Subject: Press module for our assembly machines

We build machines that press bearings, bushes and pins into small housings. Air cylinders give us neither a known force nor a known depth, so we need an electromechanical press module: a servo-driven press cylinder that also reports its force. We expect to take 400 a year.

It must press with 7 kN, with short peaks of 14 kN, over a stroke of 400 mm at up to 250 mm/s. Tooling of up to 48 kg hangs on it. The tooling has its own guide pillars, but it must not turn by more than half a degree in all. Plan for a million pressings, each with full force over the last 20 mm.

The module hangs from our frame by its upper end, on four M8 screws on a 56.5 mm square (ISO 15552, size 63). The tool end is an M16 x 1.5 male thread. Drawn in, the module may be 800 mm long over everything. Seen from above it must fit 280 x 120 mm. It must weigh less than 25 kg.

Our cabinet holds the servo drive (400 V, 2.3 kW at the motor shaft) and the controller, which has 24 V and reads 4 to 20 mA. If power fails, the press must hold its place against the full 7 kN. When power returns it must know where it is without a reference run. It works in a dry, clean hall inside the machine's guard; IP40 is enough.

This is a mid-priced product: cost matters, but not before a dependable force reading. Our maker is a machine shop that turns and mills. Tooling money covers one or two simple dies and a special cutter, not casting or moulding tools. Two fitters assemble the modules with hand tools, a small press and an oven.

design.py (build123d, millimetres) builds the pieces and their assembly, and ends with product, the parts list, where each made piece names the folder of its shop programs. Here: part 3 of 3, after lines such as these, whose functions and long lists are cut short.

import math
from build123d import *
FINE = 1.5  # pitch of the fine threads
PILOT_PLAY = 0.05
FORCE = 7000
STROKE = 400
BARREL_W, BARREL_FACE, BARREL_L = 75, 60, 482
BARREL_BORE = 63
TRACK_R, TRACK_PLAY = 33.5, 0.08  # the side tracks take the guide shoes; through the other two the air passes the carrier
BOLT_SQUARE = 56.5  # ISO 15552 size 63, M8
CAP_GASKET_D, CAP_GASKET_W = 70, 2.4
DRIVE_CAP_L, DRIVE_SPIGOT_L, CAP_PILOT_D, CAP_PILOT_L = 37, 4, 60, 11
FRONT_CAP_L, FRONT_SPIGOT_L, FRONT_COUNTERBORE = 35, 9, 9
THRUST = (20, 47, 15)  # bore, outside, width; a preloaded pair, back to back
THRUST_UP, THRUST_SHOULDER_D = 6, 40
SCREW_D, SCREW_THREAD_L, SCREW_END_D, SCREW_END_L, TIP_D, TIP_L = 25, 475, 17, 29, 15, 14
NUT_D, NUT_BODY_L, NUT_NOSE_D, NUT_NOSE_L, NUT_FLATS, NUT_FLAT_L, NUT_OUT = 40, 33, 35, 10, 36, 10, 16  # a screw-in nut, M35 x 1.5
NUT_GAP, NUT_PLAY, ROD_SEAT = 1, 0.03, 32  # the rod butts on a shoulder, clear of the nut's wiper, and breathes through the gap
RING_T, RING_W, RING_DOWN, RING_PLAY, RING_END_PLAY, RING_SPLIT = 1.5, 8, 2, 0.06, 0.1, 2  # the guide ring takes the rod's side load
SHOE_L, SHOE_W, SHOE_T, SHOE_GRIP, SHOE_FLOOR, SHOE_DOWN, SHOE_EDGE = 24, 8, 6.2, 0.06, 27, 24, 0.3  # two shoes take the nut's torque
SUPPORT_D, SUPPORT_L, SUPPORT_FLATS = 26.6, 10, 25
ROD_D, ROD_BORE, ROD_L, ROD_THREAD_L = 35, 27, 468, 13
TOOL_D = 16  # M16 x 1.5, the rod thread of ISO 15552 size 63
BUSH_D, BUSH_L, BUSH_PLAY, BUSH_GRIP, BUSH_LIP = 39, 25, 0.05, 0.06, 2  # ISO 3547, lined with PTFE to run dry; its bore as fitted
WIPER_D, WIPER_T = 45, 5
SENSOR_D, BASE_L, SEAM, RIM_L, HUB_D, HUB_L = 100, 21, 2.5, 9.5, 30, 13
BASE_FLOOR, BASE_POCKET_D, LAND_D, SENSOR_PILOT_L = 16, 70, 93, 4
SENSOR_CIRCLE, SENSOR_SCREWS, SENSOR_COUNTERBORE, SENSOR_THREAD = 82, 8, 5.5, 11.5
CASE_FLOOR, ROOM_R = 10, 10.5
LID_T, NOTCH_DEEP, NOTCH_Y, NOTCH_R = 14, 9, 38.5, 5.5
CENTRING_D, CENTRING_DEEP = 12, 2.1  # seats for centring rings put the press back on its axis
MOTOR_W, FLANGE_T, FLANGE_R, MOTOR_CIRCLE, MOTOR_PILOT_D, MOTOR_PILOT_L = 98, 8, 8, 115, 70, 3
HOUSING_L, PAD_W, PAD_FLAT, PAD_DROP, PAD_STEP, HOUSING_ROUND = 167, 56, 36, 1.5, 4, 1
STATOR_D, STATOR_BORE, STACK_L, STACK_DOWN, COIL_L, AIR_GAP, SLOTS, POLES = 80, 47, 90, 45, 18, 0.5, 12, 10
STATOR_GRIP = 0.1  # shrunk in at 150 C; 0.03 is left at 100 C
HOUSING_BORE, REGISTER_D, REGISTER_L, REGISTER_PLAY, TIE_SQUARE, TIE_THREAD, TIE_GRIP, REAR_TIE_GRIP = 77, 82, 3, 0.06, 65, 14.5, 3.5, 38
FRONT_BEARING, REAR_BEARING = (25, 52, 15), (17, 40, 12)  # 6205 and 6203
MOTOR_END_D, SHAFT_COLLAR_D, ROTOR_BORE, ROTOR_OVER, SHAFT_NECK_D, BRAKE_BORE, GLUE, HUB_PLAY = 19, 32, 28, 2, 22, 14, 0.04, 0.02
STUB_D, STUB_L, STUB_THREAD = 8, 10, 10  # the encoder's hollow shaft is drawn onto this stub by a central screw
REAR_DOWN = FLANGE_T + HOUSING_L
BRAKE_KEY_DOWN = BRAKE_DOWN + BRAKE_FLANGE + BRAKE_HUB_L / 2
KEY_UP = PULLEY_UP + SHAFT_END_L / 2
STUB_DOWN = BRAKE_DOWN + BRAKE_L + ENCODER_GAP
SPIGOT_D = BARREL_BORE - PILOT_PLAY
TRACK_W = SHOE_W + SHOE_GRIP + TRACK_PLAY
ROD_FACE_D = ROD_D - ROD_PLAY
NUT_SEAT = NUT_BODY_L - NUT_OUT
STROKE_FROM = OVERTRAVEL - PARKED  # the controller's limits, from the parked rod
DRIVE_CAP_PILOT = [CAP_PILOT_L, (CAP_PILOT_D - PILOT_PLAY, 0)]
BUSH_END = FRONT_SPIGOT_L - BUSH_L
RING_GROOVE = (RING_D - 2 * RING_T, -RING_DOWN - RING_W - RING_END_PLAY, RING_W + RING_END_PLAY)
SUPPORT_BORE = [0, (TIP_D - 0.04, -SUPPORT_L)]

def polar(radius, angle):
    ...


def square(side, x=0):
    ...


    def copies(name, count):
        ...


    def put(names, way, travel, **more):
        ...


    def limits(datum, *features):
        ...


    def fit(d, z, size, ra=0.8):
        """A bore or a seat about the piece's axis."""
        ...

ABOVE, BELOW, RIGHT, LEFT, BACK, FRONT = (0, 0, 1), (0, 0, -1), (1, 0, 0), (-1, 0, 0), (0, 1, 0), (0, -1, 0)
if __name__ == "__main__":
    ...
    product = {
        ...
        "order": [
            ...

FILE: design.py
            {"group": "sensor", "steps": [
                {"put": ["Sensor base-1"]}, put("Sensor connector-1", RIGHT, 12),
                put(copies("Amplifier spacer", 3), BELOW, 10), put("Amplifier board-1", BELOW, 10), put(copies("Amplifier screw, thread lock", 3), BELOW, 15),
                {"group": "measuring body", "steps": [{"put": ["Sensor diaphragm-1"]}, put([*copies("Strain gauge", 4), "Gauge terminal-1"], ABOVE, 12), put(["Sensor O-ring-1", "Pilot O-ring-1"], ABOVE, 10)]},
                put("@measuring body", BELOW, 15), put(copies("Sensor screw, thread lock", SENSOR_SCREWS), BELOW, 25)]},
            put("@sensor", BELOW, 20), put("Tool stud-1", BELOW, 20), put("Tool nut-1", BELOW, 30),
        ],
        "show": [{"move": {"stroke": STROKE_FROM + 0.85 * STROKE}, "seconds": 2.2}, {"move": {"stroke": STROKE_FROM + 0.95 * STROKE}, "seconds": 1.4, "steady": True},
                 {"move": {"stroke": STROKE_FROM + 0.95 * STROKE}, "seconds": 0.4}, {"move": {"stroke": STROKE_FROM}, "seconds": 2.4}, {"move": {"stroke": 0}, "seconds": 0.6}],
        "carries": [{"on": ["Tool stud-1"], "newtons": FORCE, "way": [0, 0, 1]}],
        "stands": False,
        "mounted": ["Lid-1"],  # the machine's frame bears on the lid and is screwed to its four M8
        "tolerances": {
            "Barrel": limits([BARREL_W / 4, BARREL_W / 2 - 2, 0], fit(BARREL_BORE, -BARREL_L / 2, "H8"),
                             *[{"at": [i * (TRACK_R - 1), j * TRACK_W / 2, -BARREL_L / 2], "place": 0.02} for i in (-1, 1) for j in (-1, 1)]),
            "Drive cap": limits([0, CAP_GASKET_D / 2 + 1, -DRIVE_CAP_L], fit(THRUST[1], THRUST_UP - THRUST[2], "H7"), fit(SPIGOT_D, -DRIVE_CAP_L - DRIVE_SPIGOT_L / 2, "h7"),
                                fit(DRIVE_CAP_PILOT[1][0], CAP_PILOT_L / 2, "h8", 1.6)),
            "Front cap": limits([0, CAP_GASKET_D / 2 + 1, 0], fit(BUSH_D, BUSH_END / 2, "H7"), fit(SPIGOT_D, FRONT_SPIGOT_L / 2, "h7"), fit(WIPER_D, 5 - FRONT_CAP_L, "H8", 1.6)),
            "Nut carrier": limits([*polar(NUT_D / 2 + 5, 45), 0], fit(NUT_D + NUT_PLAY, -NUT_SEAT / 2, "H7"), fit(RING_GROOVE[0], -RING_DOWN - RING_W / 2, "h7"),
                                  *[{"at": [i * (SHOE_FLOOR + 2), j * SHOE_W / 2, -SHOE_DOWN], "place": 0.015} for i in (-1, 1) for j in (-1, 1)]),
            "Guide shoe": limits([0, 0, 0], *[{"at": [0, j * (SHOE_W + SHOE_GRIP) / 2, SHOE_T / 2], "place": 0.015} for j in (-1, 1)]),
            "Rod": limits([0, ROD_BORE / 2 + 2, 0], fit(ROD_FACE_D, -ROD_L / 2, "h7", 0.2)),
            "Tip support": limits([0, TIP_D / 2 + 2, 0], fit(SUPPORT_BORE[1][0], -SUPPORT_L / 2, "H8", 1.6)),
            "Belt case": limits([CAP_PILOT_D / 2 + 4, 0, 0], fit(CAP_PILOT_D, CASE_FLOOR / 2, "H8", 1.6)),
            "Lid": limits([0, 0, LID_T], *[{"at": [x, y, LID_T - CENTRING_DEEP / 2], "d": CENTRING_D, "size": "H7", "position": 0.04} for x, y in square(BOLT_SQUARE)]),
            "Sensor base": limits([SENSOR_CIRCLE / 2, 0, -BASE_L], fit(BASE_POCKET_D, SENSOR_PILOT_L - 1 - BASE_L, "H8", 1.6)),
            "Sensor diaphragm": limits([SENSOR_CIRCLE / 2, 0, 0], fit(BASE_POCKET_D - PILOT_PLAY, SENSOR_PILOT_L / 2, "h7")),
            "Motor flange": limits([0, MOTOR_W / 2 - 2, 0], fit(FRONT_BEARING[1], -FRONT_BEARING[2] / 2, "H7"), fit(REGISTER_D - REGISTER_PLAY, -FLANGE_T - REGISTER_L / 2, "js6"),
                                   fit(MOTOR_PILOT_D, MOTOR_PILOT_L / 2, "h8", 1.6)),
            "Motor housing": limits([0, MOTOR_W / 2 - 2, 0], fit(STATOR_D - STATOR_GRIP, -HOUSING_L / 2, [-0.03, 0]), *[fit(REGISTER_D, z, "H7") for z in (-2, 2 - HOUSING_L)],
                                    {"at": [0, MOTOR_W / 2 - 2, -HOUSING_L], "place": 0.1}),
            "Rear housing": limits([0, MOTOR_W / 2 - 2, 0], fit(REAR_BEARING[1], REAR_BEARING[2] / 2, "H7"), fit(REGISTER_D - REGISTER_PLAY, REGISTER_L / 2, "js6")),
            "Motor shaft": limits([0, SHAFT_COLLAR_D / 2 - 2, -FRONT_BEARING[2]],  # both bearing seats close to k5
                                  fit(FRONT_BEARING[0], -FRONT_BEARING[2] / 2, [0, 0.011], 0.4), fit(REAR_BEARING[0], REAR_BEARING[2] / 2 - REAR_DOWN, [0, 0.009], 0.4),
                                  fit(MOTOR_END_D - HUB_PLAY, KEY_UP, "js6"), fit(ROTOR_BORE - GLUE, -STACK_DOWN - STACK_L / 2, "h7"),
                                  fit(BRAKE_BORE - HUB_PLAY, -BRAKE_KEY_DOWN, "js6"), fit(STUB_D - HUB_PLAY, -STUB_DOWN - STUB_L / 2, "js6"),
                                  {"at": [0, STUB_D / 2 + 1, -STUB_DOWN], "place": 0.1}),
        },
        "spec": {
            "grams": 19400,
            "volts": 400, "watts": 2300, "ip": 40,
            "mates": [["Lid-1", f"holes {BOLT_SQUARE}"], ["Tool stud-1", f"M{TOOL_D}x{FINE}"]],
            "work": [{"drive": "motor", "by": "motor", "out": "stroke", "travel": STROKE, "newtons": FORCE, "rated": 6000}],
        },
    }
